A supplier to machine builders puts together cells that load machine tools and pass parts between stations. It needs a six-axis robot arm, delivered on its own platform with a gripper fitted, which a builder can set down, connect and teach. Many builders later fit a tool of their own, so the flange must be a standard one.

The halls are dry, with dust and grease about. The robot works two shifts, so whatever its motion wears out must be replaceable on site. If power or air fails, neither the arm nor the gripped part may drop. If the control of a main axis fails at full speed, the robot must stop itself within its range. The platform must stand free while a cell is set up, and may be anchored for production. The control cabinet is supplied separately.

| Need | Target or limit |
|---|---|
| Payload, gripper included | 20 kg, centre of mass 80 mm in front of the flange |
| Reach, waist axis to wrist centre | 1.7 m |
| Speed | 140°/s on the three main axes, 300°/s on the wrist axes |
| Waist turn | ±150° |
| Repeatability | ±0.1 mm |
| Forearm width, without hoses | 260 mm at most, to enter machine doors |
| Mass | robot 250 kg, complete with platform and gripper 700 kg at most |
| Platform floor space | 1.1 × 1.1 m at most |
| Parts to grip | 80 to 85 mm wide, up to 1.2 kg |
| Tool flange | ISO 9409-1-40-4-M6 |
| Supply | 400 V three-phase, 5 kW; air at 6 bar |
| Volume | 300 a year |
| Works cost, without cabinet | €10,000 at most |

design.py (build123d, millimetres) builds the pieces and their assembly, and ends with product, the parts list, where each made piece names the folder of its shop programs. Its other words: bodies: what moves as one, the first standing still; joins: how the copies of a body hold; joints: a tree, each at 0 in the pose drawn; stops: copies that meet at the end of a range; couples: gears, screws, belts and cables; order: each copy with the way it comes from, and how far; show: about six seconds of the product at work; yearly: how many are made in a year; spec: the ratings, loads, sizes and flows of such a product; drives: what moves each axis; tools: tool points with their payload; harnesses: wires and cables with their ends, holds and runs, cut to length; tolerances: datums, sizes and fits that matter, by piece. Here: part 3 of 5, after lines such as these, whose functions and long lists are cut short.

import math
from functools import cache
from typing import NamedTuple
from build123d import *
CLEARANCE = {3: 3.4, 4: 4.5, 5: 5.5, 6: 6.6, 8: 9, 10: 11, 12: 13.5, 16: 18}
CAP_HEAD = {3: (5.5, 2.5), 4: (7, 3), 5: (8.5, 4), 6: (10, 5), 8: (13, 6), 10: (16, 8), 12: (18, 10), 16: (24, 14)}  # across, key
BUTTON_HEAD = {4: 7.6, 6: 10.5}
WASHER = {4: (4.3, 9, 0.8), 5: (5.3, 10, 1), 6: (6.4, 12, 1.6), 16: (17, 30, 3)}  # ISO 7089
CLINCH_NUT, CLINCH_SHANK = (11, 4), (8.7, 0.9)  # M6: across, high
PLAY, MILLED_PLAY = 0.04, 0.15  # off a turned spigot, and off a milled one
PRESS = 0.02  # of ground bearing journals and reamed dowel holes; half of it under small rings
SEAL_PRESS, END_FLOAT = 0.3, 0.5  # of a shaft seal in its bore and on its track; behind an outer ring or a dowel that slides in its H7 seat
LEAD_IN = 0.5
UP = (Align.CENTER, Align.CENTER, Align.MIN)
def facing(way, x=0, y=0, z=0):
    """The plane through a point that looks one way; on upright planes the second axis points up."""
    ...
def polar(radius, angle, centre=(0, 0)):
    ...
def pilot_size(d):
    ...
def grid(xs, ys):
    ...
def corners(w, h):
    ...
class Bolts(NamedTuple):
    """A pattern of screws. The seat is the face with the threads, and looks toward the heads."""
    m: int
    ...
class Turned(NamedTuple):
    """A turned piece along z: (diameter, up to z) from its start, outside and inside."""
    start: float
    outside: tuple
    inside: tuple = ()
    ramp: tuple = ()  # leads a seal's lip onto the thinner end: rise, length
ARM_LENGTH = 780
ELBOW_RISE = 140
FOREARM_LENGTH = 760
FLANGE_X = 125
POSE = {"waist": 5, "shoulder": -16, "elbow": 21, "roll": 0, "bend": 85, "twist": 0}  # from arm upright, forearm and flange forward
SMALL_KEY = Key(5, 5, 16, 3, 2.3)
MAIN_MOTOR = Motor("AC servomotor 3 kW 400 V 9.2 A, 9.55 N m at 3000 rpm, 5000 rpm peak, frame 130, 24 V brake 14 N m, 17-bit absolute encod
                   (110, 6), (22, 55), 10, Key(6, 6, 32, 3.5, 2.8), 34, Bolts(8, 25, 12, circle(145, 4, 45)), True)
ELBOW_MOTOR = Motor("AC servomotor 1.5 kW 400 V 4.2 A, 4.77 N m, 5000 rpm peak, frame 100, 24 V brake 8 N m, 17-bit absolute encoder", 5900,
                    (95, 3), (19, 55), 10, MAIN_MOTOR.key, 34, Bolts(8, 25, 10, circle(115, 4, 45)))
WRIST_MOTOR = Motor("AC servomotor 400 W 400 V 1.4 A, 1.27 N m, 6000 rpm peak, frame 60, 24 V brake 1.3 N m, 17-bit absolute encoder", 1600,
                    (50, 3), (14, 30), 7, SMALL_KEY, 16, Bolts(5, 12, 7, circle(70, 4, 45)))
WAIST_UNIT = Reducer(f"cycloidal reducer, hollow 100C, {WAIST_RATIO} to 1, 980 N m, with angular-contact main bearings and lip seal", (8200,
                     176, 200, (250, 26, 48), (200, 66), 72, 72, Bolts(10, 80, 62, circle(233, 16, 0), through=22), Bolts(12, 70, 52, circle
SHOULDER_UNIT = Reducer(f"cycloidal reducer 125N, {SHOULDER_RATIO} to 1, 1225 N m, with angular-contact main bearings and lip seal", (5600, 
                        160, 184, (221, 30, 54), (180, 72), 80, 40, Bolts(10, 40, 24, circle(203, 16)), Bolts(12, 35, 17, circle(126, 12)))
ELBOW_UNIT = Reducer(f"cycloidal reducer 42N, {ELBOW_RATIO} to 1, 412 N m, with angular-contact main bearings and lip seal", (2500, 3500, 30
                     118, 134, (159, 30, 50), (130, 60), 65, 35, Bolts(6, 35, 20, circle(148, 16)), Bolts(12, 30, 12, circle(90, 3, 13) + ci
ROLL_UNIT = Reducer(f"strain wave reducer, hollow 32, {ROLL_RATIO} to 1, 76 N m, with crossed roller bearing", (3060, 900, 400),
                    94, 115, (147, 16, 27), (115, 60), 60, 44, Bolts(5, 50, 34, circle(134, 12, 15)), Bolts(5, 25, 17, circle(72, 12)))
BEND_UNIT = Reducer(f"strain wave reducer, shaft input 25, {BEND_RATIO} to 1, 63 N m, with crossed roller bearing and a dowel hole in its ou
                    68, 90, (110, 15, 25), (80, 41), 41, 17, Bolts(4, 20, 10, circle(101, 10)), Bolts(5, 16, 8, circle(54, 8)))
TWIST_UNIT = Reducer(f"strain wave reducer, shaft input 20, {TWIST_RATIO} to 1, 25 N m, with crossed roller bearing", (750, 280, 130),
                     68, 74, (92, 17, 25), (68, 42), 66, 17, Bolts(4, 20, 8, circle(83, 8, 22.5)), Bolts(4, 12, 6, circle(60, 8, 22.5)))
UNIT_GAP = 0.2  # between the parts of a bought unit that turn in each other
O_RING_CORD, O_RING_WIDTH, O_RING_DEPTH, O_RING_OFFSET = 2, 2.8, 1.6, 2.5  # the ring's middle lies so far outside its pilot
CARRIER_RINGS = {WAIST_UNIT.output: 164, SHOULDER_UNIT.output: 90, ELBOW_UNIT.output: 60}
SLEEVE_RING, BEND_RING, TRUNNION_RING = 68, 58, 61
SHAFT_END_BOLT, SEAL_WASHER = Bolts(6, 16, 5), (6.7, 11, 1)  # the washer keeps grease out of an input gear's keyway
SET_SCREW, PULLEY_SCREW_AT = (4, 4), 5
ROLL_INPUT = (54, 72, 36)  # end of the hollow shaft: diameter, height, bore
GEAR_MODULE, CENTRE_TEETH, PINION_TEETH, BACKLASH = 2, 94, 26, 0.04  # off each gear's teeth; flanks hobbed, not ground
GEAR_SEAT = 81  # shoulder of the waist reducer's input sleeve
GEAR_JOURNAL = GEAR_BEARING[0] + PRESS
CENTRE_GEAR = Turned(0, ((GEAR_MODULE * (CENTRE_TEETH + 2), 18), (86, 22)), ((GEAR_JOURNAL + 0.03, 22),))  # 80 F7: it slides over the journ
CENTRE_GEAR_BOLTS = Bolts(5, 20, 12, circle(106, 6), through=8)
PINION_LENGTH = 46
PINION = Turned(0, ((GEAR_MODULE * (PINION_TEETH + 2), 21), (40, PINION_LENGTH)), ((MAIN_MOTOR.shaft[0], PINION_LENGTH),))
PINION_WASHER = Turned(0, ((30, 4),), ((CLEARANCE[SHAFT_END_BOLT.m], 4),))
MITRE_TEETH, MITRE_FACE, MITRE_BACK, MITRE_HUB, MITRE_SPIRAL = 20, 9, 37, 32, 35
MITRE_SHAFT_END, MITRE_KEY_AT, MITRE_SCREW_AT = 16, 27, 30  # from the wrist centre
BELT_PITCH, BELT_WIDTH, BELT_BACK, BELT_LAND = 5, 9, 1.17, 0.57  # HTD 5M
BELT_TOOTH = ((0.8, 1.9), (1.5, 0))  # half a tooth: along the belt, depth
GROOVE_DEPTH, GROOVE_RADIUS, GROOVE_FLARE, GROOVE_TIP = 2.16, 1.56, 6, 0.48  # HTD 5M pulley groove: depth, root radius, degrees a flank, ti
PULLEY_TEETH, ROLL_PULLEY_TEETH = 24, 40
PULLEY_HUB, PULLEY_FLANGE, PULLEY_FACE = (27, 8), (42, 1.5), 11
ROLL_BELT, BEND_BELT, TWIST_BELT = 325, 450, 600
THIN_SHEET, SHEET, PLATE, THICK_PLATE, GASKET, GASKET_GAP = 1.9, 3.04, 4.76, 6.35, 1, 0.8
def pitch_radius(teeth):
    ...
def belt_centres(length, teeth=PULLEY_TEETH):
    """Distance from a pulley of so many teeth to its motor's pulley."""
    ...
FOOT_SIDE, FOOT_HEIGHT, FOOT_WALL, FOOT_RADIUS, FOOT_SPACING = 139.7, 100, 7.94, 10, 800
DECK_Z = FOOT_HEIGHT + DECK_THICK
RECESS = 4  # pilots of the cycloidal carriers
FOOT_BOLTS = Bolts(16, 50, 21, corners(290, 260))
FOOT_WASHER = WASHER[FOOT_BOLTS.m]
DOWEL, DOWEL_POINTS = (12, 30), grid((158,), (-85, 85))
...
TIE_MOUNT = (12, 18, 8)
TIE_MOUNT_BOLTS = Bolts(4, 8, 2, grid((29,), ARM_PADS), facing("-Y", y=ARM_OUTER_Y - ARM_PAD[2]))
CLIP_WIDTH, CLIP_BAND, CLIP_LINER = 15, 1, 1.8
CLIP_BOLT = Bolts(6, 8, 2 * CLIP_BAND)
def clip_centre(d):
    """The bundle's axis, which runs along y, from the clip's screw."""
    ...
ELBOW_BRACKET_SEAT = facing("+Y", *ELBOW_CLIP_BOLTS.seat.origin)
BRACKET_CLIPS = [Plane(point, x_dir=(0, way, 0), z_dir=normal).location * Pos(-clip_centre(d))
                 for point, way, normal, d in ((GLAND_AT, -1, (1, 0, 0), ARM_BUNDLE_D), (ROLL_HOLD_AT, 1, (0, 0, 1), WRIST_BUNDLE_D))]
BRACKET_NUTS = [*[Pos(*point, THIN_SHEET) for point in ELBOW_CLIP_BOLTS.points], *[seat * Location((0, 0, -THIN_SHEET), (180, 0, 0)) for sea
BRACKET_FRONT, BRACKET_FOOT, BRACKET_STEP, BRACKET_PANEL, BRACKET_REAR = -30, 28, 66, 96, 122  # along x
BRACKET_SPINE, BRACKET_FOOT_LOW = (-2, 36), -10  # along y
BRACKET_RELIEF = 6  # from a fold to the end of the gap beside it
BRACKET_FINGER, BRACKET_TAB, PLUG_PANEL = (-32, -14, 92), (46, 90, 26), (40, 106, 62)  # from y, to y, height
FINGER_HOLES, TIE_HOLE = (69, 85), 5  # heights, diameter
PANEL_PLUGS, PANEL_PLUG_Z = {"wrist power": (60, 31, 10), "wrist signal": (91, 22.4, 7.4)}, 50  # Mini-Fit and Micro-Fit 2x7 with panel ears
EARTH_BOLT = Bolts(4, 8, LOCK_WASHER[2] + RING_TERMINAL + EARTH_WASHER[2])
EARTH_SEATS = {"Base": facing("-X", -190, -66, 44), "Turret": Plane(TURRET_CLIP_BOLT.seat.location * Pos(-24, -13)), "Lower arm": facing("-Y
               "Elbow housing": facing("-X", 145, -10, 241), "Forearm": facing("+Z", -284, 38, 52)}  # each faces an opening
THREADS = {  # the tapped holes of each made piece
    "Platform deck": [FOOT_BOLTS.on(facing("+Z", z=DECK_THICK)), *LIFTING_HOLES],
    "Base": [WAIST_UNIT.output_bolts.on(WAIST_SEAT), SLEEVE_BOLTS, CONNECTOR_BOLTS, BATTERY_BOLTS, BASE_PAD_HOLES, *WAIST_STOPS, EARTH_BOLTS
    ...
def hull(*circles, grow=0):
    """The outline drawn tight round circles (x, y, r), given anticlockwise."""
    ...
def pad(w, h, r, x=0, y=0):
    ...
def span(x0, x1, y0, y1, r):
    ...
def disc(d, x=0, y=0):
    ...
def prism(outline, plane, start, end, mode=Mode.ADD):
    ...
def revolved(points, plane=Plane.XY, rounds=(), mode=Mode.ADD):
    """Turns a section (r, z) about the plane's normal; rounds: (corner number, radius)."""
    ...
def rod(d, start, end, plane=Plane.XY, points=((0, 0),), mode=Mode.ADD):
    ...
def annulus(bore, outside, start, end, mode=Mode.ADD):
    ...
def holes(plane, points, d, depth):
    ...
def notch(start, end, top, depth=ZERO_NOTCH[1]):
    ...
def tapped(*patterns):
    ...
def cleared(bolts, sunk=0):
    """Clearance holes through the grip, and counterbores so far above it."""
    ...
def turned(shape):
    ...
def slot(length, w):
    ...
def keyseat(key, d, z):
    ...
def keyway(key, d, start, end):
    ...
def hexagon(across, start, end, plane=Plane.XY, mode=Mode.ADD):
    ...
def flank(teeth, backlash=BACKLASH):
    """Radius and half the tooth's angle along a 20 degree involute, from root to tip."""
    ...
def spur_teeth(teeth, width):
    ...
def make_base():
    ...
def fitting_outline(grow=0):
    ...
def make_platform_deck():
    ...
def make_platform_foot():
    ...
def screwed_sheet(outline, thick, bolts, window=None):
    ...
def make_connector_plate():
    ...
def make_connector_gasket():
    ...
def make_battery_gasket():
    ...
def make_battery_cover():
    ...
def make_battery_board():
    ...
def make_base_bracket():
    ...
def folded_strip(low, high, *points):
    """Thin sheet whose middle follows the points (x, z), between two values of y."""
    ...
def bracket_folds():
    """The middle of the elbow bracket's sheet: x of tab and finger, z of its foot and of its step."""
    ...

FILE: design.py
def make_elbow_bracket():
    tab, foot, step = bracket_folds()
    with BuildPart() as bracket:
        folded_strip(*BRACKET_SPINE, (BRACKET_FRONT, foot), (BRACKET_STEP, foot), (BRACKET_STEP, step), (BRACKET_REAR, step))
        for low, high, height in (BRACKET_FINGER, BRACKET_TAB):
            folded_strip(low, high, (BRACKET_FRONT, foot), (tab, foot), (tab, height))
        folded_strip(*PLUG_PANEL[:2], (BRACKET_REAR, step), (BRACKET_PANEL, step), (BRACKET_PANEL, PLUG_PANEL[2]))
        for x0, x1, y0, y1, z in ((BRACKET_FRONT, tab - BRACKET_RELIEF, BRACKET_FINGER[0], BRACKET_TAB[1], foot), (BRACKET_FRONT, BRACKET_FOOT, BRACKET_FOOT_LOW, 0, foot),
                                  (BRACKET_PANEL + BRACKET_RELIEF, BRACKET_REAR, 0, PLUG_PANEL[1], step)):  # the flats that join them
            with Locations((x0, y0, z)):
                Box(x1 - x0, y1 - y0, THIN_SHEET, align=(Align.MIN, Align.MIN, Align.CENTER))
        for nut in BRACKET_NUTS:
            holes(Plane(nut), ((0, 0),), CLINCH_SHANK[0], THIN_SHEET)
        rod(TIE_HOLE, -THIN_SHEET, THIN_SHEET, facing("+X", tab), grid((sum(BRACKET_FINGER[:2]) / 2,), FINGER_HOLES), Mode.SUBTRACT)
        for y, length, width in PANEL_PLUGS.values():
            with Locations((BRACKET_PANEL, y, PANEL_PLUG_Z)):
                Box(2 * THIN_SHEET, length, width, mode=Mode.SUBTRACT)
    return bracket.part


def make_motor_plate():
    with BuildPart() as plate:
        with BuildSketch() as outline:
            Rectangle(MOTOR_PLATE, MOTOR_PLATE)
            Rectangle(*MOTOR_PLATE_EARS)
            fillet(outline.vertices(), 3)
            Circle(WRIST_MOTOR.pilot[0] / 2 + 0.2, mode=Mode.SUBTRACT)
            with Locations(*MOTOR_PLATE_BOLTS.points):  # slots that tension the belt
                SlotCenterToCenter(MOTOR_PLATE_TRAVEL, CLEARANCE[MOTOR_PLATE_BOLTS.m], mode=Mode.SUBTRACT)
        extrude(amount=THICK_PLATE)
        tapped(*THREADS["Motor plate"])
    return plate.part


def stop_block_outline():
    inner, outer = STOP_BLOCK_RADIUS - STOP_BLOCK_WIDTH / 2, STOP_BLOCK_RADIUS + STOP_BLOCK_WIDTH / 2
    with BuildSketch() as outline:
        with BuildLine():
            arcs = [CenterArc((0, 0), r, -90 - STOP_BLOCK_ANGLE / 2, STOP_BLOCK_ANGLE) for r in (inner, outer)]
            for end in (0, 1):
                Line(arcs[0] @ end, arcs[1] @ end)
        make_face()
    return outline.sketch


def make_stop_block():
    with BuildPart() as block:
        extrude(stop_block_outline(), STOP_BLOCK_THICK)
        cleared(STOP_BLOCK_BOLTS.on(Plane.XY), STOP_BLOCK_THICK)
    return block.part


def make_stop_lever():
    width, thick, length = STOP_LEVER
    with BuildPart() as lever:
        with Locations((0, 0, -STOP_LEVER_TAIL)):
            Box(width, thick, length, align=UP)
        holes(facing("+X", width / 2), ((0, 0),), STOP_PIN_HOLE, width)
    return lever.part


def make_waist_grommet():
    with BuildPart() as grommet:
        revolved(GROMMET, rounds=GROMMET_ROUNDS)
        Box(TURRET_HOLE, GROMMET_SLIT, TURRET_HOLE, align=(Align.MIN, Align.CENTER, Align.CENTER), mode=Mode.SUBTRACT)
    return grommet.part


def make_stop_pad():
    with BuildPart() as rubber:
        Box(*STOP_PAD, align=UP)
    return rubber.part


# ================================================================ turned pieces and gears
def make_waist_sleeve():
    with BuildPart() as sleeve:
        turned(WAIST_SLEEVE)
        cleared(SLEEVE_BOLTS.on(Plane.XY))
        o_ring_groove(SLEEVE_RING, facing("-Z"))
    return sleeve.part


def make_centre_gear():
    with BuildPart() as gear:
        turned(CENTRE_GEAR)
        spur_teeth(CENTRE_TEETH, CENTRE_GEAR.outside[0][1])
        cleared(CENTRE_GEAR_BOLTS, 10)
    return gear.part


def make_waist_pinion():
    with BuildPart() as pinion:
        turned(PINION)
        spur_teeth(PINION_TEETH, PINION.outside[0][1])
        keyway(MAIN_MOTOR.key, MAIN_MOTOR.shaft[0], 0, PINION_LENGTH)
    return pinion.part


def make_pinion_washer():
    with BuildPart() as washer:
        turned(PINION_WASHER)
    return washer.part


def make_seal_ring():
    with BuildPart() as ring:
        turned(SEAL_RING)
        cleared(SEAL_RING_BOLTS, 10)
    return ring.part


def make_roll_flange():
    with BuildPart() as flange:
        turned(ROLL_FLANGE)
        cleared(ROLL_UNIT.output_bolts, ROLL_FLANGE_FACE)
        tapped(*THREADS["Roll flange"])
        holes(facing("+Z", z=ROLL_FLANGE_FACE), NECK_DOWEL_POINTS[:1], NECK_DOWEL[0] - PRESS, ROLL_FLANGE_FACE)
        holes(*ROLL_ZERO)
    return flange.part


def make_roll_sleeve():
    with BuildPart() as sleeve:
        turned(ROLL_SLEEVE)
        cleared(ROLL_SLEEVE_BOLTS.on(Plane.XY))
    return sleeve.part


def pulley_outline(teeth):
    outside = pitch_radius(teeth) - BELT_LAND
    groove = hull((0, 0, GROOVE_RADIUS), (GROOVE_DEPTH, 0, GROOVE_RADIUS + GROOVE_DEPTH * math.sin(math.radians(GROOVE_FLARE))))
    with BuildSketch() as outline:
        Circle(outside)
        with PolarLocations(outside - GROOVE_DEPTH + GROOVE_RADIUS, teeth):
            add(groove, mode=Mode.SUBTRACT)
        fillet([tip for tip in outline.vertices() if math.hypot(tip.X, tip.Y) > outside - GROOVE_TIP], GROOVE_TIP)
    return outline.sketch


def belt_grooves(teeth, start, end):
    prism(disc(2 * pitch_radius(teeth)) - pulley_outline(teeth), Plane.XY, start, end, Mode.SUBTRACT)


def make_roll_pulley():
    with BuildPart() as pulley:
        turned(ROLL_PULLEY)
        belt_grooves(ROLL_PULLEY_TEETH, ROLL_PULLEY_LENGTH - PULLEY_FACE, ROLL_PULLEY_LENGTH)
        cleared(ROLL_PULLEY_BOLTS)
    return pulley.part


def make_trunnion():
    root, start, width = TRUNNION_GROOVE
    with BuildPart() as trunnion:
        turned(TRUNNION)
        annulus(root, WRIST_ROOM, start, start + width, Mode.SUBTRACT)
        cleared(TRUNNION_BOLTS.on(Plane.XY.offset(WRIST_SIDE)))
    return trunnion.part


def make_bearing_cap():
    with BuildPart() as cap:
        turned(BEARING_CAP)
        cleared(BEND_UNIT.case_bolts)
    return cap.part


def make_mitre_shaft():
    d, width = CIRCLIP_GROOVE
    with BuildPart() as shaft:
        turned(MITRE_SHAFT)
        annulus(d, 2 * d, TRUNNION_END, TRUNNION_END + width, Mode.SUBTRACT)
        for z in MITRE_SHAFT_KEYS:
            keyseat(SMALL_KEY, WRIST_MOTOR.shaft[0], z)
    return shaft.part


def make_tool_flange():
    with BuildPart() as flange:
        turned(TOOL_FLANGE)
        cleared(TWIST_UNIT.output_bolts, 6)
        tapped(*THREADS["Tool flange"])
        holes(TOOL_BOLTS.seat, TOOL_DOWEL_POINTS, TOOL_DOWEL[0], TOOL_FLANGE_THICK)
        notch(*TOOL_NOTCH, TOOL_FLANGE_THICK, TOOL_FLANGE_THICK + OUTPUT_PILOT)
    return flange.part


# ================================================================ gripper pieces
def make_gripper_adapter():
    r, high = ADAPTER_SPIGOT[0] / 2, ADAPTER_SPIGOT[1]
    with BuildPart() as adapter:
        extrude(pad(*ADAPTER[:2], 3), ADAPTER[2])
        revolved([(0, 0), (0, -high), (r - LEAD_IN, -high), (r, LEAD_IN - high), (r, 0)])
        cleared(TOOL_BOLTS.on(Plane.XY), ADAPTER[2])
        holes(GRIPPER_BOLTS.seat, TOOL_DOWEL_POINTS, TOOL_DOWEL[0] - PRESS, ADAPTER[2])
        holes(GRIPPER_BOLTS.seat, GRIPPER_DOWEL_POINTS, GRIPPER_DOWEL[0] - PRESS, ADAPTER[2])
        tapped(*THREADS["Gripper adapter"])
    return adapter.part


def make_finger_plate():
    with BuildPart() as plate:
        add(screwed_sheet(pad(*FINGER_PLATE, 2, 0, FINGER_PLATE_AT), THICK_PLATE, JAW_BOLTS))
        tapped(*THREADS["Finger plate"])
    return plate.part


def make_finger():
    return screwed_sheet(pad(*FINGER[:2], 2, 0, FINGER_AT), FINGER[2], FINGER_BOLTS)


def make_finger_pad():
    with BuildPart() as rubber:
        extrude(pad(*FINGER_PAD[:2], 2), FINGER_PAD[2])
    return rubber.part


# ================================================================ bought: motors and reducers
def motor_section(motor):
    notch, at = CAP_HEAD[motor.bolts.m][0] / 2 + 1.5, motor.bolts.points[0][0]
    with BuildSketch() as section:
        Rectangle(motor.frame, motor.frame)
        with Locations(*corners(*[2 * (at - notch) + motor.frame] * 2)):
            RectangleRounded(motor.frame, motor.frame, notch, mode=Mode.SUBTRACT)
    return section.sketch


def motor_rooms(motor):
    """Heights of the ends of rotor core, stator, brake and encoder."""
    stator, brake, encoder = motor.lengths
    return -2 * motor.bolts.grip, -stator, -stator - brake, -stator - brake - encoder


def motor_sockets(motor):
    """Mouths of the power and the encoder socket."""
    _, stator, brake, encoder = motor_rooms(motor)
    heights = ((stator + brake) / 2, (brake + encoder) / 2)
    return [facing("-X", -25, motor.frame / 2 + 18, z) if motor.angled else facing("+Y", 0, motor.frame / 2, z) for z in heights]


def motor_socket(motor, which):
    mouth = motor_sockets(motor)[which]
    if motor.angled:
        prism(pad(26, 26, 3), facing("+Y", z=mouth.origin.Z), 35, mouth.origin.Y + 13)
        rod((23, 17)[which], -25, 0, mouth)
    else:
        prism(pad(11, 15, 1), mouth, -9, 0, Mode.SUBTRACT)


def make_motor_stator(motor):
    core, end, _, _ = motor_rooms(motor)
    with BuildPart() as stator:
        extrude(pad(motor.frame, motor.frame, motor.frame / 10), -motor.bolts.grip)
        extrude(motor_section(motor), end)
        with BuildSketch(Plane.XY.offset(core)):  # cooling ribs
            with PolarLocations(motor.frame / 2, 4), GridLocations(0, motor.frame / 8, 1, 4):
                Rectangle(3, motor.frame / 20)
        extrude(amount=end - 2 * core, mode=Mode.SUBTRACT)
        turned(Turned(-1, ((pilot_size(motor.pilot[0]), motor.pilot[1]),)))
        rod(motor.shaft[0] + 6.1, end, motor.pilot[1], mode=Mode.SUBTRACT)
        rod(motor.frame / 2 + 1, end, core, mode=Mode.SUBTRACT)
        cleared(motor.bolts.on(facing("-Z")))
        if motor is MAIN_MOTOR:
            o_ring_groove(motor.pilot[0], Plane.XY)
    return stator.part


def make_motor_brake(motor):
    _, start, end, _ = motor_rooms(motor)
    with BuildPart() as brake:
        prism(motor_section(motor), Plane.XY, end, start)
        rod(motor.shaft[0] + 0.1, end, start, mode=Mode.SUBTRACT)
        rod(0.6 * motor.frame + 1, end + 4, end + 9, mode=Mode.SUBTRACT)
        motor_socket(motor, 0)
        if motor is MAIN_MOTOR:  # terminal cover
            prism(pad(0.55 * motor.frame, start - end - 4, 4), facing("+X", motor.frame / 2, 0, (start + end) / 2), 0, 5)
    return brake.part


def make_motor_encoder(motor):
    _, _, start, end = motor_rooms(motor)
    with BuildPart() as encoder:
        prism(pad(0.8 * motor.frame, 0.8 * motor.frame, 0.12 * motor.frame) if motor.angled else motor_section(motor), Plane.XY, end, start)
        chamfer(encoder.faces().sort_by(Axis.Z)[0].edges(), motor.frame / 40)
        rod(0.4 * motor.frame + 1, start - 6, start, mode=Mode.SUBTRACT)
        motor_socket(motor, 1)
    return encoder.part


def make_motor_rotor(motor):
    (core, stator, brake, _), (d, length) = motor_rooms(motor), motor.shaft
    with BuildPart() as rotor:  # code disc, brake disc, magnets, shoulder and shaft
        turned(Turned(brake - 4, ((0.4 * motor.frame, brake - 2), (d, brake + 4.3), (0.6 * motor.frame, brake + 8.7), (d, stator + 0.1),
                                  (motor.frame / 2, core - 0.1), (d + 6, motor.collar), (d - PLAY / 2, length))))
        keyseat(motor.key, d, motor.key_at)
        tapped(*rotor_threads(motor))
    return rotor.part


def rotor_threads(motor):
    return [SHAFT_END_BOLT.on(facing("+Z", z=motor.shaft[1]))] if motor.frame >= ELBOW_MOTOR.frame else []


def unit_case(unit, front):
    flange, start, end = unit.flange
    turned(Turned(front, ((pilot_size(unit.front), start), (flange, end), (pilot_size(unit.rear[0]), unit.rear[1]))))
    if unit.case_bolts.through:
        tapped(unit.case_bolts.on(facing("+Z", z=end)))
    else:
        holes(facing("+Z", z=end), unit.case_bolts.points, CLEARANCE[unit.case_bolts.m], end - start)


def make_cycloidal_case(unit):
    _, start, end = unit.flange
    with BuildPart() as case:
        unit_case(unit, 2 * RECESS)
        rod(unit.output + UNIT_GAP, 0, unit.length, mode=Mode.SUBTRACT)
        rod(unit.output + 6 + UNIT_GAP, start + 3, end - 3, mode=Mode.SUBTRACT)  # ring of pins
        o_ring_groove(unit.rear[0], facing("+Z", z=end))
    return case.part


def make_cycloidal_carrier(unit):
    _, start, end = unit.flange
    d, gap = pilot_size(unit.output), UNIT_GAP / 2
    with BuildPart() as carrier:
        turned(Turned(0, ((d, start + 3 + gap), (d + 6, end - 3 - gap), (d, unit.length)), ((unit.bore + 2 * UNIT_GAP, unit.length),)))
        if unit is WAIST_UNIT:
            rod(96 + UNIT_GAP, 56 - gap, unit.length, mode=Mode.SUBTRACT)
            cleared(unit.output_bolts, unit.length)
        else:
            tapped(unit.output_bolts.on(facing("-Z")))
        o_ring_groove(CARRIER_RINGS[unit.output], facing("-Z"))
    return carrier.part


def make_waist_input():
    with BuildPart() as sleeve:
        turned(Turned(56, ((96, GEAR_SEAT - CENTRE_GEAR_BOLTS.through), (122, GEAR_SEAT), (GEAR_JOURNAL, 114)), ((73, 114),)))
        tapped(CENTRE_GEAR_BOLTS.on(facing("+Z", z=GEAR_SEAT)))
    return sleeve.part


def make_input_gear(unit, motor):
    """The reducer's input gear, drawn on its motor's shaft."""
    d, end = motor.shaft
    with BuildPart() as gear:
        turned(Turned(motor.collar + 0.5, ((unit.bore, end + 6), (d + 4, end + 32)),
                      ((d, end), (CLEARANCE[SHAFT_END_BOLT.m], end + SHAFT_END_BOLT.grip - SEAL_WASHER[2]), (SEAL_WASHER[1] + 1, end + 32))))
        keyway(motor.key, d, motor.collar, end)
    return gear.part


def wave_rooms(unit):
    """End of the output disc; diameter, start and end of the wave generator."""
    return unit.flange[1] + 1, unit.rear[0] - 18, unit.flange[2] + 2, unit.rear[1] - 6


def make_wave_case(unit):
    (disc_end, d, start, end), gap = wave_rooms(unit), UNIT_GAP / 2
    with BuildPart() as case:
        unit_case(unit, OUTPUT_PILOT + 1)
        rod(36, unit.rear[1] - 1, unit.length)  # holds the input bearings
        rod(unit.output + UNIT_GAP, 0, disc_end + gap, mode=Mode.SUBTRACT)
        rod(unit.output + 3 + UNIT_GAP, 8 - gap, 14 + gap, mode=Mode.SUBTRACT)  # crossed rollers
        rod(d + UNIT_GAP, start - gap, end + gap, mode=Mode.SUBTRACT)
        rod(unit.bore + UNIT_GAP, 0, unit.length, mode=Mode.SUBTRACT)
        if unit is TWIST_UNIT:
            o_ring_groove(unit.rear[0], facing("+Z", z=unit.flange[2]))
    return case.part


def make_wave_output(unit):
    d, end = pilot_size(unit.output), wave_rooms(unit)[0]
    with BuildPart() as output:
        turned(Turned(0, ((d, 8), (d + 3, 14), (d, end)), ((unit.bore + 2 * UNIT_GAP, end),) if unit is ROLL_UNIT else ()))
        tapped(unit.output_bolts.on(facing("-Z")))
        if unit is BEND_UNIT:
            o_ring_groove(BEND_RING, facing("-Z"))
            rod(BEND_DOWEL[0], 0, BEND_DOWEL[1] - BEND_DOWEL_PROUD, points=BEND_DOWEL_POINTS, mode=Mode.SUBTRACT)
    return output.part


def make_roll_input():
    (_, d, start, end), (end_d, length, bore), unit = wave_rooms(ROLL_UNIT), ROLL_INPUT, ROLL_UNIT
    with BuildPart() as shaft:
        turned(Turned(1, ((unit.bore, start), (d, end), (unit.bore, unit.length + 0.5), (end_d - PLAY, length)), ((bore, length),)))
        tapped(ROLL_PULLEY_BOLTS.on(facing("+Z", z=length)))
    return shaft.part


def make_wave_input(unit, shoulder, key_at, length):
    (disc_end, d, start, end), shaft_d = wave_rooms(unit), WRIST_MOTOR.shaft[0]
    with BuildPart() as shaft:
        turned(Turned(disc_end + 0.5, ((unit.bore, start), (d, end), (unit.bore, shoulder), (shaft_d - PLAY / 2, length))))
        keyseat(SMALL_KEY, shaft_d, key_at)
    return shaft.part


# ================================================================ bought: pulleys, belts, gears, bearings, seals
def set_screw_seat(hub, z):
    """A set screw over the key, flush with the hub."""
    wall = (hub - WRIST_MOTOR.shaft[0]) / 2
    return Bolts(SET_SCREW[0], SET_SCREW[1], 0, seat=facing("+X", hub / 2, 0, z), through=wall)


def make_pulley(flanged):
    (hub, start), (flange, thick), d = PULLEY_HUB, PULLEY_FLANGE, WRIST_MOTOR.shaft[0]
    end = start + 2 * thick + PULLEY_FACE
    with BuildPart() as pulley:
        rod(2 * (pitch_radius(PULLEY_TEETH) - BELT_LAND), start, end)
        belt_grooves(PULLEY_TEETH, start, end)
        rod(hub, 0, start)
        for z in (start, end - thick) if flanged else ():
            rod(flange, z, z + thick)
        rod(d, 0, end, mode=Mode.SUBTRACT)
        keyway(SMALL_KEY, d, 0, end)
        tapped(set_screw_seat(hub, PULLEY_SCREW_AT))
    return pulley.part


def belt_lean(length, teeth):
    return math.degrees(math.asin((pitch_radius(teeth) - pitch_radius(PULLEY_TEETH)) / belt_centres(length, teeth)))


def make_belt(length, teeth=PULLEY_TEETH):
    """Round the driven pulley at the origin and the motor's pulley on +x."""
    centres, lean, radii = belt_centres(length, teeth), belt_lean(length, teeth), (pitch_radius(teeth), pitch_radius(PULLEY_TEETH))
    run, wrap = centres * math.cos(math.radians(lean)), radii[1] * math.radians(180 - 2 * lean)

    def point(s, depth):
        big, small = [r - BELT_LAND - depth for r in radii]
        s %= length
        if s < run:
            return polar(s, -lean, polar(big, 90 - lean))
        if s < run + wrap:
            return polar(small, 90 - lean - math.degrees((s - run) / radii[1]), (centres, 0))
        if s < 2 * run + wrap:
            return polar(s - run - wrap, 180 + lean, polar(small, lean - 90, (centres, 0)))
        return polar(big, lean - 90 - math.degrees((s - 2 * run - wrap) / radii[0]))

    tooth = [(-u, depth) for u, depth in BELT_TOOTH[::-1]] + list(BELT_TOOTH)
    inside = Wire.make_polygon([point(s + u, depth) for s in range(0, length, BELT_PITCH) for u, depth in tooth])
    back = hull((0, 0, radii[0]), (centres, 0, radii[1]), grow=BELT_BACK)
    with BuildPart() as belt:
        prism(Face(back.wire(), [inside]), Plane.XY, -BELT_WIDTH / 2, BELT_WIDTH / 2)
    return belt.part


def make_mitre_gear(hand):
    """Spiral teeth; the apex of its pitch cone is the origin."""
    pitch, slant, d = GEAR_MODULE * MITRE_TEETH / 2, math.sqrt(0.5), WRIST_MOTOR.shaft[0]
    toe, side = 1 - MITRE_FACE * slant / pitch, flank(MITRE_TEETH / slant)
    side = [(side[0][0] - 0.6, side[0][1]), *side]
    heel = [[Vector(u * slant, v, 2 * pitch - u * slant) for u, v in (polar(r, way * a) for r, a in side)] for way in (1, -1)]
    root = (side[1][0] * slant, 2 * pitch - side[1][0] * slant)

    def section(k):
        turn = hand * math.degrees(math.tan(math.radians(MITRE_SPIRAL)) * math.log(k) / slant)
        one, other = [[(p * k).rotate(Axis.Z, turn) for p in points] for points in heel]
        return Wire([Edge.make_spline(one), Edge.make_line(one[-1], other[-1]), Edge.make_spline(other[::-1]), Edge.make_line(other[0], one[0])])

    with BuildPart() as gear:
        revolved([(d / 2, toe * root[1]), (toe * root[0], toe * root[1]), root, (root[0], 24), (MITRE_HUB / 2, 24), (MITRE_HUB / 2, MITRE_BACK), (d / 2, MITRE_BACK)])
        with PolarLocations(0, MITRE_TEETH):
            add(Solid.make_loft([section(1 - (1 - toe) * k / 3) for k in range(4)]))
        keyway(SMALL_KEY, d, 0, MITRE_BACK)
        tapped(set_screw_seat(MITRE_HUB, MITRE_SCREW_AT))
    return gear.part


def make_key(key):
    with BuildPart() as bar:
        extrude(slot(key.length, key.w), key.h)
    return bar.part


def make_bearing_ring(size, outer):
    bore, outside, width = size
    section, middle = (outside - bore) / 2, (outside + bore) / 4
    with BuildPart() as ring:
        if outer:  # with its balls and cage
            turned(Turned(0, ((outside, width),), ((outside - 0.6 * section, width),)))
        else:
            turned(Turned(0, ((bore + 0.6 * section, width),), ((bore, width),)))
        with Locations((0, 0, width / 2)):
            Torus(middle, 0.3 * section + (0 if outer else 0.02), mode=Mode.ADD if outer else Mode.SUBTRACT)
    return ring.part

def make_shaft_seal(size):
    """The air side lies on z = 0."""
    r, room, w = (size[0] - SEAL_PRESS) / 2, (size[1] - size[0]) / 2 + SEAL_PRESS, size[2]
    case = [(0.93, 0), (1, 0.1), (1, 0.9), (0.93, 1), (0.72, 1), (0.72, 0.28)]
    lip = [(0.3, 0.28), (0.3, 0.95), (0.23, 0.95), (0, 0.72), (0.2, 0.28), (0.22, 0)]
    with BuildPart() as seal:
        revolved([(r + a * room, b * w) for a, b in case] + [(r + a * w, b * w) for a, b in lip])
    return seal.part


def o_ring_groove(pilot, face):
    inner, outer = [pilot / 2 + O_RING_OFFSET + side * O_RING_WIDTH / 2 for side in (-1, 1)]
    revolved([(inner, 0), (inner, -O_RING_DEPTH), (outer, -O_RING_DEPTH), (outer, 0)], face, mode=Mode.SUBTRACT)


def make_o_ring(pilot):
    with BuildPart() as ring:
        Torus(pilot / 2 + O_RING_OFFSET, O_RING_CORD / 2)
    return ring.part


def make_ring(bore, outside, thick):
    with BuildPart() as ring:
        annulus(bore, outside, 0, thick)
    return ring.part


def make_buffer(d, length):
    with BuildPart() as buffer:
        revolved([(0, 0), (d / 2, 0), (d / 2, length), (0, length)], rounds=((2, 4),))
        shank(BUFFER_STUD.m, BUFFER_STUD.length)
    return buffer.part


def make_circlip():
    with BuildPart() as clip:
        annulus(CIRCLIP_GROOVE[0], 18.7, 0, 1)
        Box(20, 2, 4, align=(Align.MIN, Align.CENTER, Align.CENTER), mode=Mode.SUBTRACT)
    return clip.part


# ================================================================ bought: fasteners
def shank(m, length):
    tip = min(0.12 * m, 0.6)
    revolved([(0, 0), (0, -length), (m / 2 - tip, -length), (m / 2, tip - length), (m / 2, 0)])


@cache
def make_screw(standard, m, length):
    with BuildPart() as screw:
        shank(m, length)
        if standard == "ISO4017":
            hexagon(1.5 * m, 0, 0.625 * m)
        elif standard == "ISO7380":
            r = BUTTON_HEAD[m] / 2
            revolved([(0, 0), (r, 0), (r, 0.1 * m), (0.76 * r, 0.38 * m), (0.42 * m, 0.55 * m), (0, 0.55 * m)], rounds=((3, m),))
            hexagon(0.625 * m, 0.2 * m, m, mode=Mode.SUBTRACT)
        else:
            r = CAP_HEAD[m][0] / 2
            revolved([(0, 0), (r, 0), (r, 0.9 * m), (r - 0.1 * m, m), (0, m)])
            hexagon(CAP_HEAD[m][1], 0.45 * m, m, mode=Mode.SUBTRACT)
    return screw.part


def make_set_screw():
    with BuildPart() as screw:
        shank(*SET_SCREW)
        hexagon(SET_SCREW[0] / 2, -SET_SCREW[1] / 2, 0, mode=Mode.SUBTRACT)
    return screw.part


def make_grease_nipple():
    with BuildPart() as nipple:
        shank(GREASE_NIPPLE.m, GREASE_NIPPLE.length)
        hexagon(7, 0, 3)
        revolved([(0, 3), (3, 3), (2.2, 6), (3.25, 8), (2, 10.5), (0, 10.5)], rounds=((3, 1.5),))
    return nipple.part


def make_grease_plug():
    with BuildPart() as plug:
        shank(GREASE_PLUG.m, GREASE_PLUG.length)
        hexagon(5, -4, 0, mode=Mode.SUBTRACT)
    return plug.part


def make_dowel(d, length):
    with BuildPart() as pin:
        turned(Turned(0, ((d, length),)))
    return pin.part


def make_diamond_pin(d, length):
    head, land, width = DIAMOND_HEAD
    with BuildSketch() as diamond:
        Polygon((width / 2, 0), (land / 2, head / 2), (-land / 2, head / 2), (-width / 2, 0), (-land / 2, -head / 2), (land / 2, -head / 2))
    with BuildPart() as pin:
        turned(Turned(0, ((head, length),)))
        prism(diamond.sketch, Plane.XY, 0, length, Mode.INTERSECT)
        add(make_dowel(d, length / 2))
    return pin.part


def make_clinch_nut():
    with BuildPart() as nut:
        annulus(CLIP_BOLT.m, CLINCH_NUT[0], 0, CLINCH_NUT[1])
        annulus(CLIP_BOLT.m, CLINCH_SHANK[0], -CLINCH_SHANK[1], 0)
    return nut.part


def make_standoff():
    with BuildPart() as post:
        hexagon(5.5, 0, STANDOFF)
        rod(BOARD_BOLTS.m, 0, STANDOFF, mode=Mode.SUBTRACT)
    return post.part


# ================================================================ bought: wiring and air
def make_clip_band(d):
    loop, half = Plane(clip_centre(d), z_dir=(0, 1, 0)), CLIP_WIDTH / 2
    with BuildPart() as band:
        extrude(span(loop.origin.X - 2, 7, -half, half, 3), CLIP_BOLT.grip)
        rod(d + 2 * (CLIP_LINER + CLIP_BAND) - 0.1, -half, half, loop)
        rod(d + 2 * CLIP_LINER, -half, half, loop, mode=Mode.SUBTRACT)
        cleared(CLIP_BOLT)
    return band.part


def make_clip_liner(d):
    loop, half = Plane(clip_centre(d), z_dir=(0, 1, 0)), CLIP_WIDTH / 2 + 1
    with BuildPart() as liner:
        rod(d + 2 * CLIP_LINER, -half, half, loop)
        rod(d, -half, half, loop, mode=Mode.SUBTRACT)
    return liner.part


def make_tie_mount():
    width, length, height = TIE_MOUNT
    with BuildPart() as mount:
        extrude(pad(width, length, 3), height)
        cleared(TIE_MOUNT_BOLTS._replace(points=((0, 0),), seat=Plane.XY), height)
        with Locations((0, 0, height - 3.4)):  # for the tie
            Box(width, 5, 1.8, align=UP, mode=Mode.SUBTRACT)
    return mount.part


def make_conduit_gland():
    with BuildPart() as gland:
        extrude(fitting_outline(), FITTING_BOLTS.grip)
        for d, socket, mode in ((FITTING_D, FITTING_SOCKET[0], Mode.ADD), (FITTING_BORE, CONDUIT_D + 1, Mode.SUBTRACT)):
            rod(d, 0, FITTING_NECK, mode=mode)
            rod(socket, FITTING_NECK, FITTING_NECK + FITTING_SOCKET[1], mode=mode)
        cleared(FITTING_BOLTS.on(Plane.XY))
    return gland.part


def make_socket():
    with BuildPart() as socket:
        extrude(pad(*SOCKET_FLANGE[:2], 4), SOCKET_FLANGE[2])
        extrude(pad(*HOOD[:2], 5), SOCKET_HEIGHT)
        extrude(pad(SOCKET_CUTOUT[0] - 1, SOCKET_CUTOUT[1] - 1, 2), -SOCKET_BACK)  # insert
        cleared(SOCKET_BOLTS)
        half = HOOD[0] / 2 + LEVER_THICK
        for way in ("+X", "-X"):  # locking levers
            for start in (-half, HOOD[0] / 2):
                prism(hull((HOOD_PEG[0], 15, 6), (*LEVER_GRIP, 4), (*HOOD_PEG, 7)) - disc(7.2, *HOOD_PEG), facing(way), start, start + LEVER_THICK)
            rod(7, -half, half, facing(way), (LEVER_GRIP,))
    return socket.part


def make_hood():
    top = SOCKET_HEIGHT + HOOD[2]
    with BuildPart() as hood:
        for height, share in ((SOCKET_HEIGHT, 1), (top - 22, 0.95), (top, 0.5)):
            with BuildSketch(Plane.XY.offset(height)):
                RectangleRounded(HOOD[0], share * HOOD[1], 5)
        loft(ruled=True)
        rod(7, -HOOD[0] / 2 - 4, HOOD[0] / 2 + 4, facing("+X"), grid((-HOOD_PEG[0], HOOD_PEG[0]), HOOD_PEG[1:]))  # pegs of the locking levers
    return hood.part


def make_hood_gland():
    top, (d, length) = SOCKET_HEIGHT + HOOD[2], HOOD_GLAND
    with BuildPart() as gland:
        rod(d - 4, top, top + length)
        hexagon(d, top, top + 6)
        hexagon(d, top + 16, top + length - 5)
    return gland.part


def make_air_inlet():
    with BuildPart() as union:
        rod(AIR_INLET_THREAD, -AIR_INLET_REACH, 0)
        hexagon(17, 0, 5)
        rod(12, 5, 12)
        rod(4, -AIR_INLET_REACH, 12, mode=Mode.SUBTRACT)
    return union.part


def make_inlet_nut():
    with BuildPart() as nut:
        hexagon(17, 0, 4)
        rod(AIR_INLET_THREAD, 0, 4, mode=Mode.SUBTRACT)
    return nut.part


def make_air_elbow():
    reach, rise = AIR_ELBOW_MOUTH.origin.X, AIR_ELBOW_MOUTH.origin.Z
    with BuildPart() as elbow:
        shank(AIR_PORT.m, AIR_PORT.length)
        hexagon(8, 0, 4)
        rod(7.5, 4, rise)
        rod(11, -reach - 5, 0, AIR_ELBOW_MOUTH)
        rod(2.5, -AIR_PORT.length, rise, mode=Mode.SUBTRACT)
        rod(4, -reach - 2, 0, AIR_ELBOW_MOUTH, mode=Mode.SUBTRACT)
    return elbow.part


def make_silencer():
    with BuildPart() as silencer:
        shank(AIR_PORT.m, AIR_PORT.length)
        hexagon(8, 0, 4)
        revolved([(0, 4), (3.5, 4), (2.5, 14), (0, 14)])
    return silencer.part


def make_valve():
    with BuildPart() as valve:
        extrude(pad(*VALVE[:2], 2), VALVE[2])
        cleared(VALVE_BOLTS.on(Plane.XY), VALVE[2])
        tapped(VALVE_PORTS)
    return valve.part


def make_gripper_body():
    with BuildPart() as body:
        extrude(pad(*GRIPPER[:2], 2), GRIPPER[2])
        for way in ("+X", "-X"):  # a pair of cylinders for each jaw
            middle = facing(way, z=GRIPPER[2] / 2)
            rod(JAW_ROD_D + 0.1, -12, GRIPPER[0], middle, JAW_RODS, Mode.SUBTRACT)
            rod(JAW_ROD_D + 4.1, -15 - JAW_STROKE, -10, middle, JAW_RODS, Mode.SUBTRACT)
        pitch, width, journal, length = JAW_PINION
        for d, half in ((pitch + 1, width / 2 + 0.1), (journal + 0.05, length / 2 + 0.5)):
            rod(d, -half, half, JAW_PINION_SEAT, mode=Mode.SUBTRACT)
        with Locations(*[(0, y, z) for y, z in grid((-GRIPPER[1] / 2, GRIPPER[1] / 2), (30, 39))]):  # sensor slots
            Box(GRIPPER[0], 4, 3, mode=Mode.SUBTRACT)
        cleared(GRIPPER_BOLTS.on(Plane.XY), GRIPPER[2])
        rod(GRIPPER_DOWEL[0], 0, GRIPPER_DOWEL[1] / 2 + 1, points=GRIPPER_DOWEL_POINTS, mode=Mode.SUBTRACT)
        tapped(GRIPPER_PORT, GRIPPER_VENT)
    return body.part


def make_gripper_pinion():
    pitch, width, journal, length = JAW_PINION
    with BuildPart() as pinion:
        Cylinder(pitch / 2 - UNIT_GAP, width)
        Cylinder(journal / 2, length)
    return pinion.part


def make_gripper_jaw():
    pistons = -JAW_X - 10
    with BuildPart() as jaw:
        extrude(pad(*JAW[:2], 2), -JAW[2])
        rod(JAW_ROD_D, pistons, 0, points=JAW_RODS)
        rod(JAW_ROD_D + 4, pistons - 4, pistons, points=JAW_RODS)
        tapped(JAW_BOLTS)
    return jaw.part


# ================================================================ where the links and units stand
def on(frame, plane):
    return frame * plane.location


OVER = Rot(180, 0, 0)
BASE = Pos(0, 0, DECK_Z)
TURRET = BASE * Location((0, 0, TURRET_Z), (0, 0, POSE["waist"]))
ARM = TURRET * Location((SHOULDER[0], 0, SHOULDER[1]), (0, POSE["shoulder"], 0))
ELBOW = ARM * Location((0, 0, ARM_LENGTH), (0, POSE["elbow"], 0))
FOREARM = ELBOW * Location((FOREARM_LENGTH, 0, ELBOW_RISE), (POSE["roll"], 0, 0))
WRIST = FOREARM * Rot(0, POSE["bend"], 0)
TOOL = on(WRIST, facing("+X", FLANGE_X)) * Rot(0, 0, POSE["twist"])

SQUEEZED, OVER_GASKET, IN_GROOVE = [Pos(0, 0, z) for z in ((GASKET_GAP - GASKET) / 2, GASKET_GAP, O_RING_CORD / 2 - O_RING_DEPTH)]
PANEL = on(BASE, CONNECTOR_SEAT) * OVER_GASKET
SOCKETS = [PANEL * Pos(x, 0, PLATE) for x in (-SOCKET_Y, SOCKET_Y)]  # signal, power
INLET = PANEL * Pos(*AIR_INLET, PLATE)
PANEL_BRACKET = PANEL * Location((0, BASE_BRACKET_AT, 0), (0, 180, 0))
HATCH = on(BASE, BATTERY_SEAT) * OVER_GASKET
BOARD_PLACE = HATCH * Pos(0, 0, -STANDOFF) * OVER
WAIST_OUTPUT, WAIST_CASE = on(BASE, WAIST_SEAT), TURRET * Pos(0, 0, -WAIST_UNIT.flange[2])
SHOULDER_OUTPUT, ELBOW_OUTPUT = [on(ARM, bolts.seat) * OVER for bolts in ARM_BOLTS]
SHOULDER_CASE = on(TURRET, facing("+Y", SHOULDER[0], HUB_Y - RECESS, SHOULDER[1]))
ELBOW_CASE = on(ELBOW, facing("+Y", y=HUB_Y - RECESS))
MAIN_MOTORS = [on(TURRET, WAIST_MOTOR_SEAT) * OVER, on(TURRET, facing("-Y", *SHOULDER_MOTOR_SEAT.origin)) * Rot(0, 0, 90)]
MAIN_ROTORS = [MAIN_MOTORS[0] * Rot(0, 0, 90), MAIN_MOTORS[1]]
PINION_PLACE = MAIN_ROTORS[0] * Pos(0, 0, MAIN_MOTOR.collar + PINION_LENGTH)
MOTOR_3 = on(ELBOW, ELBOW_MOTOR_SEAT) * Rot(0, 180, 0)
SHAFT_ENDS = [rotor * Pos(0, 0, MAIN_MOTOR.shaft[1]) for rotor in (*MAIN_ROTORS, MOTOR_3)]
MAST = on(TURRET, TURRET_BRACKET_SEAT) * Location((0, 0, THICK_PLATE), (0, 180, 0))
WAIST_BUFFERS, SHOULDER_BUFFERS = [[on(frame, stud.seat) for stud in studs] for frame, studs in ((BASE, WAIST_STOPS), (TURRET, SHOULDER_STOPS))]
GREASE_NIPPLES = [on(frame, port.seat) for frame, ports in ((TURRET, TURRET_GREASE[:1]), (ARM, ARM_GREASE)) for port, _ in ports]
GREASE_PLUGS = [on(frame, port.seat) for frame, ports in ((TURRET, TURRET_GREASE[1:]), (ELBOW, ELBOW_GREASE), (WRIST, WRIST_GREASE), (BASE, BASE_GREASE)) for port, _ in ports]
STOP_BLOCK = on(ARM, STOP_BLOCK_BOLTS.seat)
STOP_PADS = [on(STOP_BLOCK * Rot(0, 0, angle), facing(way, 0, -STOP_BLOCK_RADIUS, STOP_PAD_AT)) for way, angle in (("-X", -STOP_BLOCK_ANGLE / 2), ("+X", STOP_BLOCK_ANGLE / 2))]
ROLL_CASE = on(ELBOW, facing("-X", ROLL_X, 0, ELBOW_RISE))
ROLL_HUB = on(FOREARM, facing("+X", ROLL_X - FOREARM_LENGTH))
ROLL_LEAN = belt_lean(ROLL_BELT, ROLL_PULLEY_TEETH)
ROLL_SHAFT = on(ELBOW, ROLL_BELT_PLANE) * Location((0, 0, ROLL_X - ROLL_MOTOR_X), (0, 0, -ROLL_LEAN)) * OVER
ROLL_RUN = belt_centres(ROLL_BELT, ROLL_PULLEY_TEETH) * math.cos(math.radians(ROLL_LEAN))
NECK = FOREARM * Pos(NECK_X - FOREARM_LENGTH, 0, 0)
MOTOR_4 = ELBOW * ROLL_MOTOR_PLACE
MOTOR_5, MOTOR_6 = [on(FOREARM, facing(way, x, side.origin.Y)) for way, x, side in zip(("+Y", "-Y"), MOTOR_XS, FOREARM_SIDES)]
ROTOR_4 = ELBOW * ROLL_MOTOR_PLACE * Rot(0, 0, math.degrees(ROLL_RUN / pitch_radius(PULLEY_TEETH)) - ROLL_LEAN)
BEND_CASE, BEND_OUTPUT = [on(frame, facing("+Y", y=BEND_Y)) for frame in (FOREARM, WRIST)]
AXIS_5 = on(WRIST, facing("-Y"))
MITRE_INPUT = on(FOREARM * Rot(0, 90, 0), facing("-Y"))
MITRE_OUTPUT = on(WRIST, facing("+X")) * Rot(0, 0, 180 / MITRE_TEETH + 90 - POSE["bend"])
TWIST_CASE, TWIST_HUB = on(WRIST, facing("-X", TWIST_X)), TOOL * Pos(0, 0, -TOOL_FLANGE_THICK)
PULLEY_SHAFTS = [ROTOR_4, MOTOR_5, MOTOR_6, BEND_CASE * Pos(0, 0, FOREARM_SIDE - BEND_Y), MITRE_INPUT * Pos(0, 0, FOREARM_SIDE)]
KEYED = [*[(shaft, WRIST_MOTOR.key_at, WRIST_MOTOR.collar + PULLEY_SCREW_AT) for shaft in PULLEY_SHAFTS],
         *[(shaft, MITRE_KEY_AT, MITRE_SCREW_AT) for shaft in (MITRE_INPUT, MITRE_OUTPUT)]]  # each with the height of key and set screw
SET_SCREW_X = WRIST_MOTOR.shaft[0] / 2 - SMALL_KEY.sunk + SMALL_KEY.h + SET_SCREW[1]
HAND = TOOL * Pos(0, 0, ADAPTER[2])
GRIPPER_PINS = [HAND * Pos(*p, -GRIPPER_DOWEL[1] / 2) for p in GRIPPER_DOWEL_POINTS]
JAWS = [on(HAND, facing(way, side * JAW_X, 0, GRIPPER[2] / 2)) for way, side in (("+X", 1), ("-X", -1))]
VALVE_PLACE = on(ELBOW, VALVE_SEAT)
AIR_ELBOWS = [*[on(VALVE_PLACE, VALVE_PORTS.seat) * Location(p, turn) for p, turn in zip(VALVE_PORTS.points, (-60, 40))],
              on(HAND, GRIPPER_PORT.seat) * Rot(0, 0, 70)]  # supply, outlet, gripper
FITTING = on(ELBOW, FITTING_SEAT)
FITTING_MOUTH = FITTING * Pos(0, 0, FITTING_NECK + FITTING_SOCKET[1])
CLIP_PADS, ELBOW_BRACKET = [on(ARM, seat) for seat in ARM_CLIP_SEATS], on(ELBOW, ELBOW_BRACKET_SEAT)
PLATE_CLIPS = [seat * Pos(*CLIP_PLATE_HOLE, -THICK_PLATE) * OVER for seat in CLIP_PADS]
CLINCH_NUTS = [ELBOW_BRACKET * nut for nut in BRACKET_NUTS]
TRUNK_CLIPS = [on(PANEL_BRACKET, BRACKET_TOP) * Location(BASE_CLIP_AT, BASE_CLIP_TURN), on(MAST, BRACKET_TOP) * Location(TURRET_CLIP_AT, 15)]
ARM_CLIPS = [on(TURRET, TURRET_CLIP_BOLT.seat) * Location(TURRET_CLIP_BOLT.points[0], SHOULDER_CLIP_TURN), PLATE_CLIPS[0], ELBOW_BRACKET * BRACKET_CLIPS[0]]
CONDUIT_CLIP, WRIST_CLIP = PLATE_CLIPS[1], ELBOW_BRACKET * BRACKET_CLIPS[1]
LEAD_CLIPS = [on(TURRET, LEAD_CLIP_BOLTS.seat) * Location(point, -90) for point in LEAD_CLIP_BOLTS.points]
CLIPS = [*TRUNK_CLIPS, *ARM_CLIPS[:2], CONDUIT_CLIP, WRIST_CLIP, *LEAD_CLIPS, ARM_CLIPS[2]]
TIE_MOUNTS = [*[on(ARM, TIE_MOUNT_BOLTS.seat) * Pos(*p) for p in TIE_MOUNT_BOLTS.points], on(TURRET, TURRET_TIE_BOLT.seat) * Rot(0, 0, -77)]
EARTH_POINTS = [on(frame, seat) for frame, seat in zip((BASE, TURRET, ARM, ELBOW, FOREARM), EARTH_SEATS.values())]

YELLOW, RED, BLACK_STEEL = "#f5a800 paint", "#cf3322 paint", "blackened steel"


class Screws(NamedTuple):
    bolts: Bolts
    frames: list
    finish: str = BLACK_STEEL
    standard: str = "ISO4762"
    washer: bool = False


# Cap screws are class 12.9, the others 10.9. All are set in threadlocker, which also seals the holes that run into a gear case.
# In cast aluminium they are tightened to 5.5 kN (M4), 9 kN (M5) and 12 kN (M6); those that carry a link or a motor go 1.9 to 3.2 diameters in, and strip at 1.8 times that or more.
# Washers press the tempered castings with 160 MPa at most. The bend output holds 190 N m by friction, and its dowel alone bears the joint's 137.
# Yellow screws and reducer cases are bought black and painted over once fitted, not before
SCREWS = {
    "Foot bolt": Screws(FOOT_BOLTS, [BASE], "zinc steel", "ISO4017"),
    "Connector plate screw": Screws(CONNECTOR_BOLTS, [BASE]),
    "Socket screw": Screws(SOCKET_BOLTS, SOCKETS, "zinc steel"),
    "Base bracket screw": Screws(BASE_BRACKET_BOLTS, [PANEL * Pos(0, BASE_BRACKET_AT)]),
    "Battery cover screw": Screws(BATTERY_BOLTS, [BASE]),
    "Standoff screw": Screws(STANDOFF_BOLTS, [HATCH]),
    "Board screw": Screws(BOARD_BOLTS, [BOARD_PLACE], "zinc steel"),
    "Waist sleeve screw": Screws(SLEEVE_BOLTS, [BASE]),
    "Waist carrier screw": Screws(WAIST_UNIT.output_bolts, [WAIST_OUTPUT]),
    "Centre gear screw": Screws(CENTRE_GEAR_BOLTS, [WAIST_CASE * Pos(0, 0, GEAR_SEAT)]),
    "Turret screw": Screws(TURRET_BOLTS, [TURRET]),
    "Main motor screw": Screws(MAIN_MOTOR.bolts, [motor * OVER for motor in MAIN_MOTORS]),
    "Shaft end screw": Screws(SHAFT_END_BOLT, SHAFT_ENDS),
    "Turret bracket screw": Screws(TURRET_BRACKET_BOLTS, [TURRET]),
    "Shoulder case screw": Screws(SHOULDER_UNIT.case_bolts, [on(TURRET, RING_SEAT)], YELLOW),
    "Shoulder hub screw": Screws(ARM_BOLTS[0], [ARM], YELLOW),
    "Elbow hub screw": Screws(ARM_BOLTS[1], [ARM], YELLOW),
    "Stop block screw": Screws(STOP_BLOCK_BOLTS, [ARM], YELLOW),
    "Arm pad screw": Screws(CLIP_PLATE_BOLTS, CLIP_PADS, YELLOW, "ISO7380"),
    "Tie mount screw": Screws(TURRET_TIE_BOLT.on(Plane.XY), TIE_MOUNTS, standard="ISO7380"),
    "Elbow case screw": Screws(ELBOW_UNIT.case_bolts, [on(ELBOW, ELBOW_SEAT)], YELLOW),
    "Elbow motor screw": Screws(ELBOW_MOTOR.bolts, [MOTOR_3 * OVER]),
    "Elbow wall screw": Screws(ELBOW_CLIP_BOLTS, [ELBOW], YELLOW, "ISO7380"),
    "Side cover screw": Screws(SIDE_COVER_BOLTS, [ELBOW], YELLOW, "ISO7380"),
    "Rear cover screw": Screws(REAR_COVER_BOLTS, [ELBOW], YELLOW),
    "Conduit gland screw": Screws(FITTING_BOLTS, [ELBOW]),
    "Valve screw": Screws(VALVE_BOLTS, [ELBOW]),
    "Top plate screw": Screws(TOP_PLATE_BOLTS, [ELBOW]),
    "Pointer screw": Screws(POINTER_BOLTS, [ELBOW], YELLOW),
    "Roll case screw": Screws(ROLL_UNIT.case_bolts, [on(ELBOW, BARREL_SEAT)]),
    "Roll pulley screw": Screws(ROLL_PULLEY_BOLTS, [ROLL_SHAFT * Pos(0, 0, ROLL_INPUT[1])]),
    "Roll output screw": Screws(ROLL_UNIT.output_bolts, [ROLL_HUB]),
    "Roll sleeve screw": Screws(ROLL_SLEEVE_BOLTS, [ROLL_HUB]),
    "Wrist motor screw": Screws(WRIST_MOTOR.bolts, [motor * OVER for motor in (MOTOR_4, MOTOR_5, MOTOR_6)]),
    "Motor plate screw": Screws(MOTOR_PLATE_BOLTS, [on(ELBOW, ROLL_PLATE_BOLTS.seat), MOTOR_5, MOTOR_6], washer=True),
    "Neck screw": Screws(NECK_BOLTS, [NECK], YELLOW, washer=True),
    "Forearm screw": Screws(FOREARM_BOLTS, [FOREARM], YELLOW, washer=True),
    "Tie bracket screw": Screws(TIE_BRACKET_BOLTS, [FOREARM]),
    "Cheek screw": Screws(BEND_UNIT.case_bolts, [on(FOREARM, bolts.seat) for bolts in CHEEK_BOLTS]),
    "Lid screw": Screws(LID_BOLTS, [on(FOREARM, seat) for seat in LID_SEATS], YELLOW),
    "Belt cover screw": Screws(COVER_BOLTS, [on(FOREARM, side) for side in FOREARM_SIDES], YELLOW),
    "Bend output screw": Screws(BEND_UNIT.output_bolts, [BEND_OUTPUT * OVER], washer=True),
    "Trunnion screw": Screws(TRUNNION_BOLTS, [WRIST]),

    "Twist case screw": Screws(TWIST_UNIT.case_bolts, [on(WRIST, WRIST_BORES["twist"].plane)], YELLOW),
    "Tool flange screw": Screws(TWIST_UNIT.output_bolts, [TWIST_HUB]),
    "Adapter screw": Screws(TOOL_BOLTS, [TWIST_HUB]),
    "Gripper screw": Screws(GRIPPER_BOLTS, [TOOL]),
    "Jaw screw": Screws(JAW_BOLTS, JAWS, "zinc steel", "ISO7380"),
    "Finger screw": Screws(FINGER_BOLTS, [jaw * Pos(0, 0, THICK_PLATE) for jaw in JAWS]),
    "Clip screw": Screws(CLIP_BOLT, CLIPS, "zinc steel", "ISO7380"),
    "Earth screw": Screws(EARTH_BOLT, EARTH_POINTS, "zinc steel"),
}


def heads(name):
    bolts, frames = SCREWS[name][:2]
    return [on(frame, bolts.seat) * Pos(x, y, bolts.grip) for frame in frames for x, y in bolts.points]


def screws(name):
    bolts, _, _, standard, washer = SCREWS[name]
    return [head * Pos(0, 0, WASHER[bolts.m][2] if washer else 0) * make_screw(standard, bolts.m, bolts.length) for head in heads(name)]


def washers(name):
    return each(make_ring(*WASHER[SCREWS[name].bolts.m]), heads(name))


def each(piece, places):
    return [place * piece for place in places]


if __name__ == "__main__":
    assembly = Compound(children=[
        Pos(0, 0, FOOT_HEIGHT) * make_platform_deck(),  # Platform deck-1
        *each(make_platform_foot(), [Pos(*p) for p in corners(FOOT_SPACING, FOOT_SPACING)]),  # Platform foot
        *each(make_dowel(*DOWEL), [BASE * Pos(*p, -DOWEL[1] / 2) for p in DOWEL_POINTS]),  # Base dowel
        BASE * make_base(),  # Base-1
        *each(make_ring(*FOOT_WASHER), [BASE * Pos(*p, FOOT_BOLTS.grip - FOOT_WASHER[2]) for p in FOOT_BOLTS.points]),  # Foot washer
        on(BASE, CONNECTOR_SEAT) * SQUEEZED * make_connector_gasket(),  # Connector gasket-1
        PANEL * make_connector_plate(),  # Connector plate-1
        *each(make_socket(), SOCKETS),  # Socket
        *each(make_hood(), SOCKETS),  # Hood
        *each(make_hood_gland(), SOCKETS),  # Hood gland
        INLET * make_air_inlet(),  # Air inlet-1
        PANEL * Pos(*AIR_INLET) * OVER * make_inlet_nut(),  # Inlet nut-1
        PANEL_BRACKET * make_base_bracket(),  # Base bracket-1
        on(BASE, BATTERY_SEAT) * SQUEEZED * make_battery_gasket(),  # Battery gasket-1
        HATCH * make_battery_cover(),  # Battery cover-1
        *each(make_standoff(), [HATCH * Pos(*p, -STANDOFF) for p in BOARD_BOLTS.points]),  # Standoff
        BOARD_PLACE * make_battery_board(),  # Battery board-1
        *each(make_buffer(*WAIST_BUFFER), WAIST_BUFFERS),  # Waist buffer
        BASE * Pos(-WAIST_STOP_RADIUS, 0, STOP_PIVOT.origin.Z) * make_stop_lever(),  # Stop lever-1
        on(BASE, STOP_PIVOT.offset(-2)) * OVER * make_dowel(*STOP_PIN),  # Stop pin-1

        on(BASE, SLEEVE_BOLTS.seat) * make_waist_sleeve(),  # Waist sleeve-1
        on(BASE, SLEEVE_BOLTS.seat) * OVER * IN_GROOVE * make_o_ring(SLEEVE_RING),  # Sleeve O-ring-1
        WAIST_CASE * make_cycloidal_case(WAIST_UNIT),  # Waist reducer case-1
        WAIST_OUTPUT * make_cycloidal_carrier(WAIST_UNIT),  # Waist reducer output-1
        WAIST_CASE * make_waist_input(),  # Waist reducer input-1
        TURRET * IN_GROOVE * make_o_ring(WAIST_UNIT.rear[0]),  # Waist case O-ring-1
        WAIST_OUTPUT * OVER * IN_GROOVE * make_o_ring(CARRIER_RINGS[WAIST_UNIT.output]),  # Waist hub O-ring-1
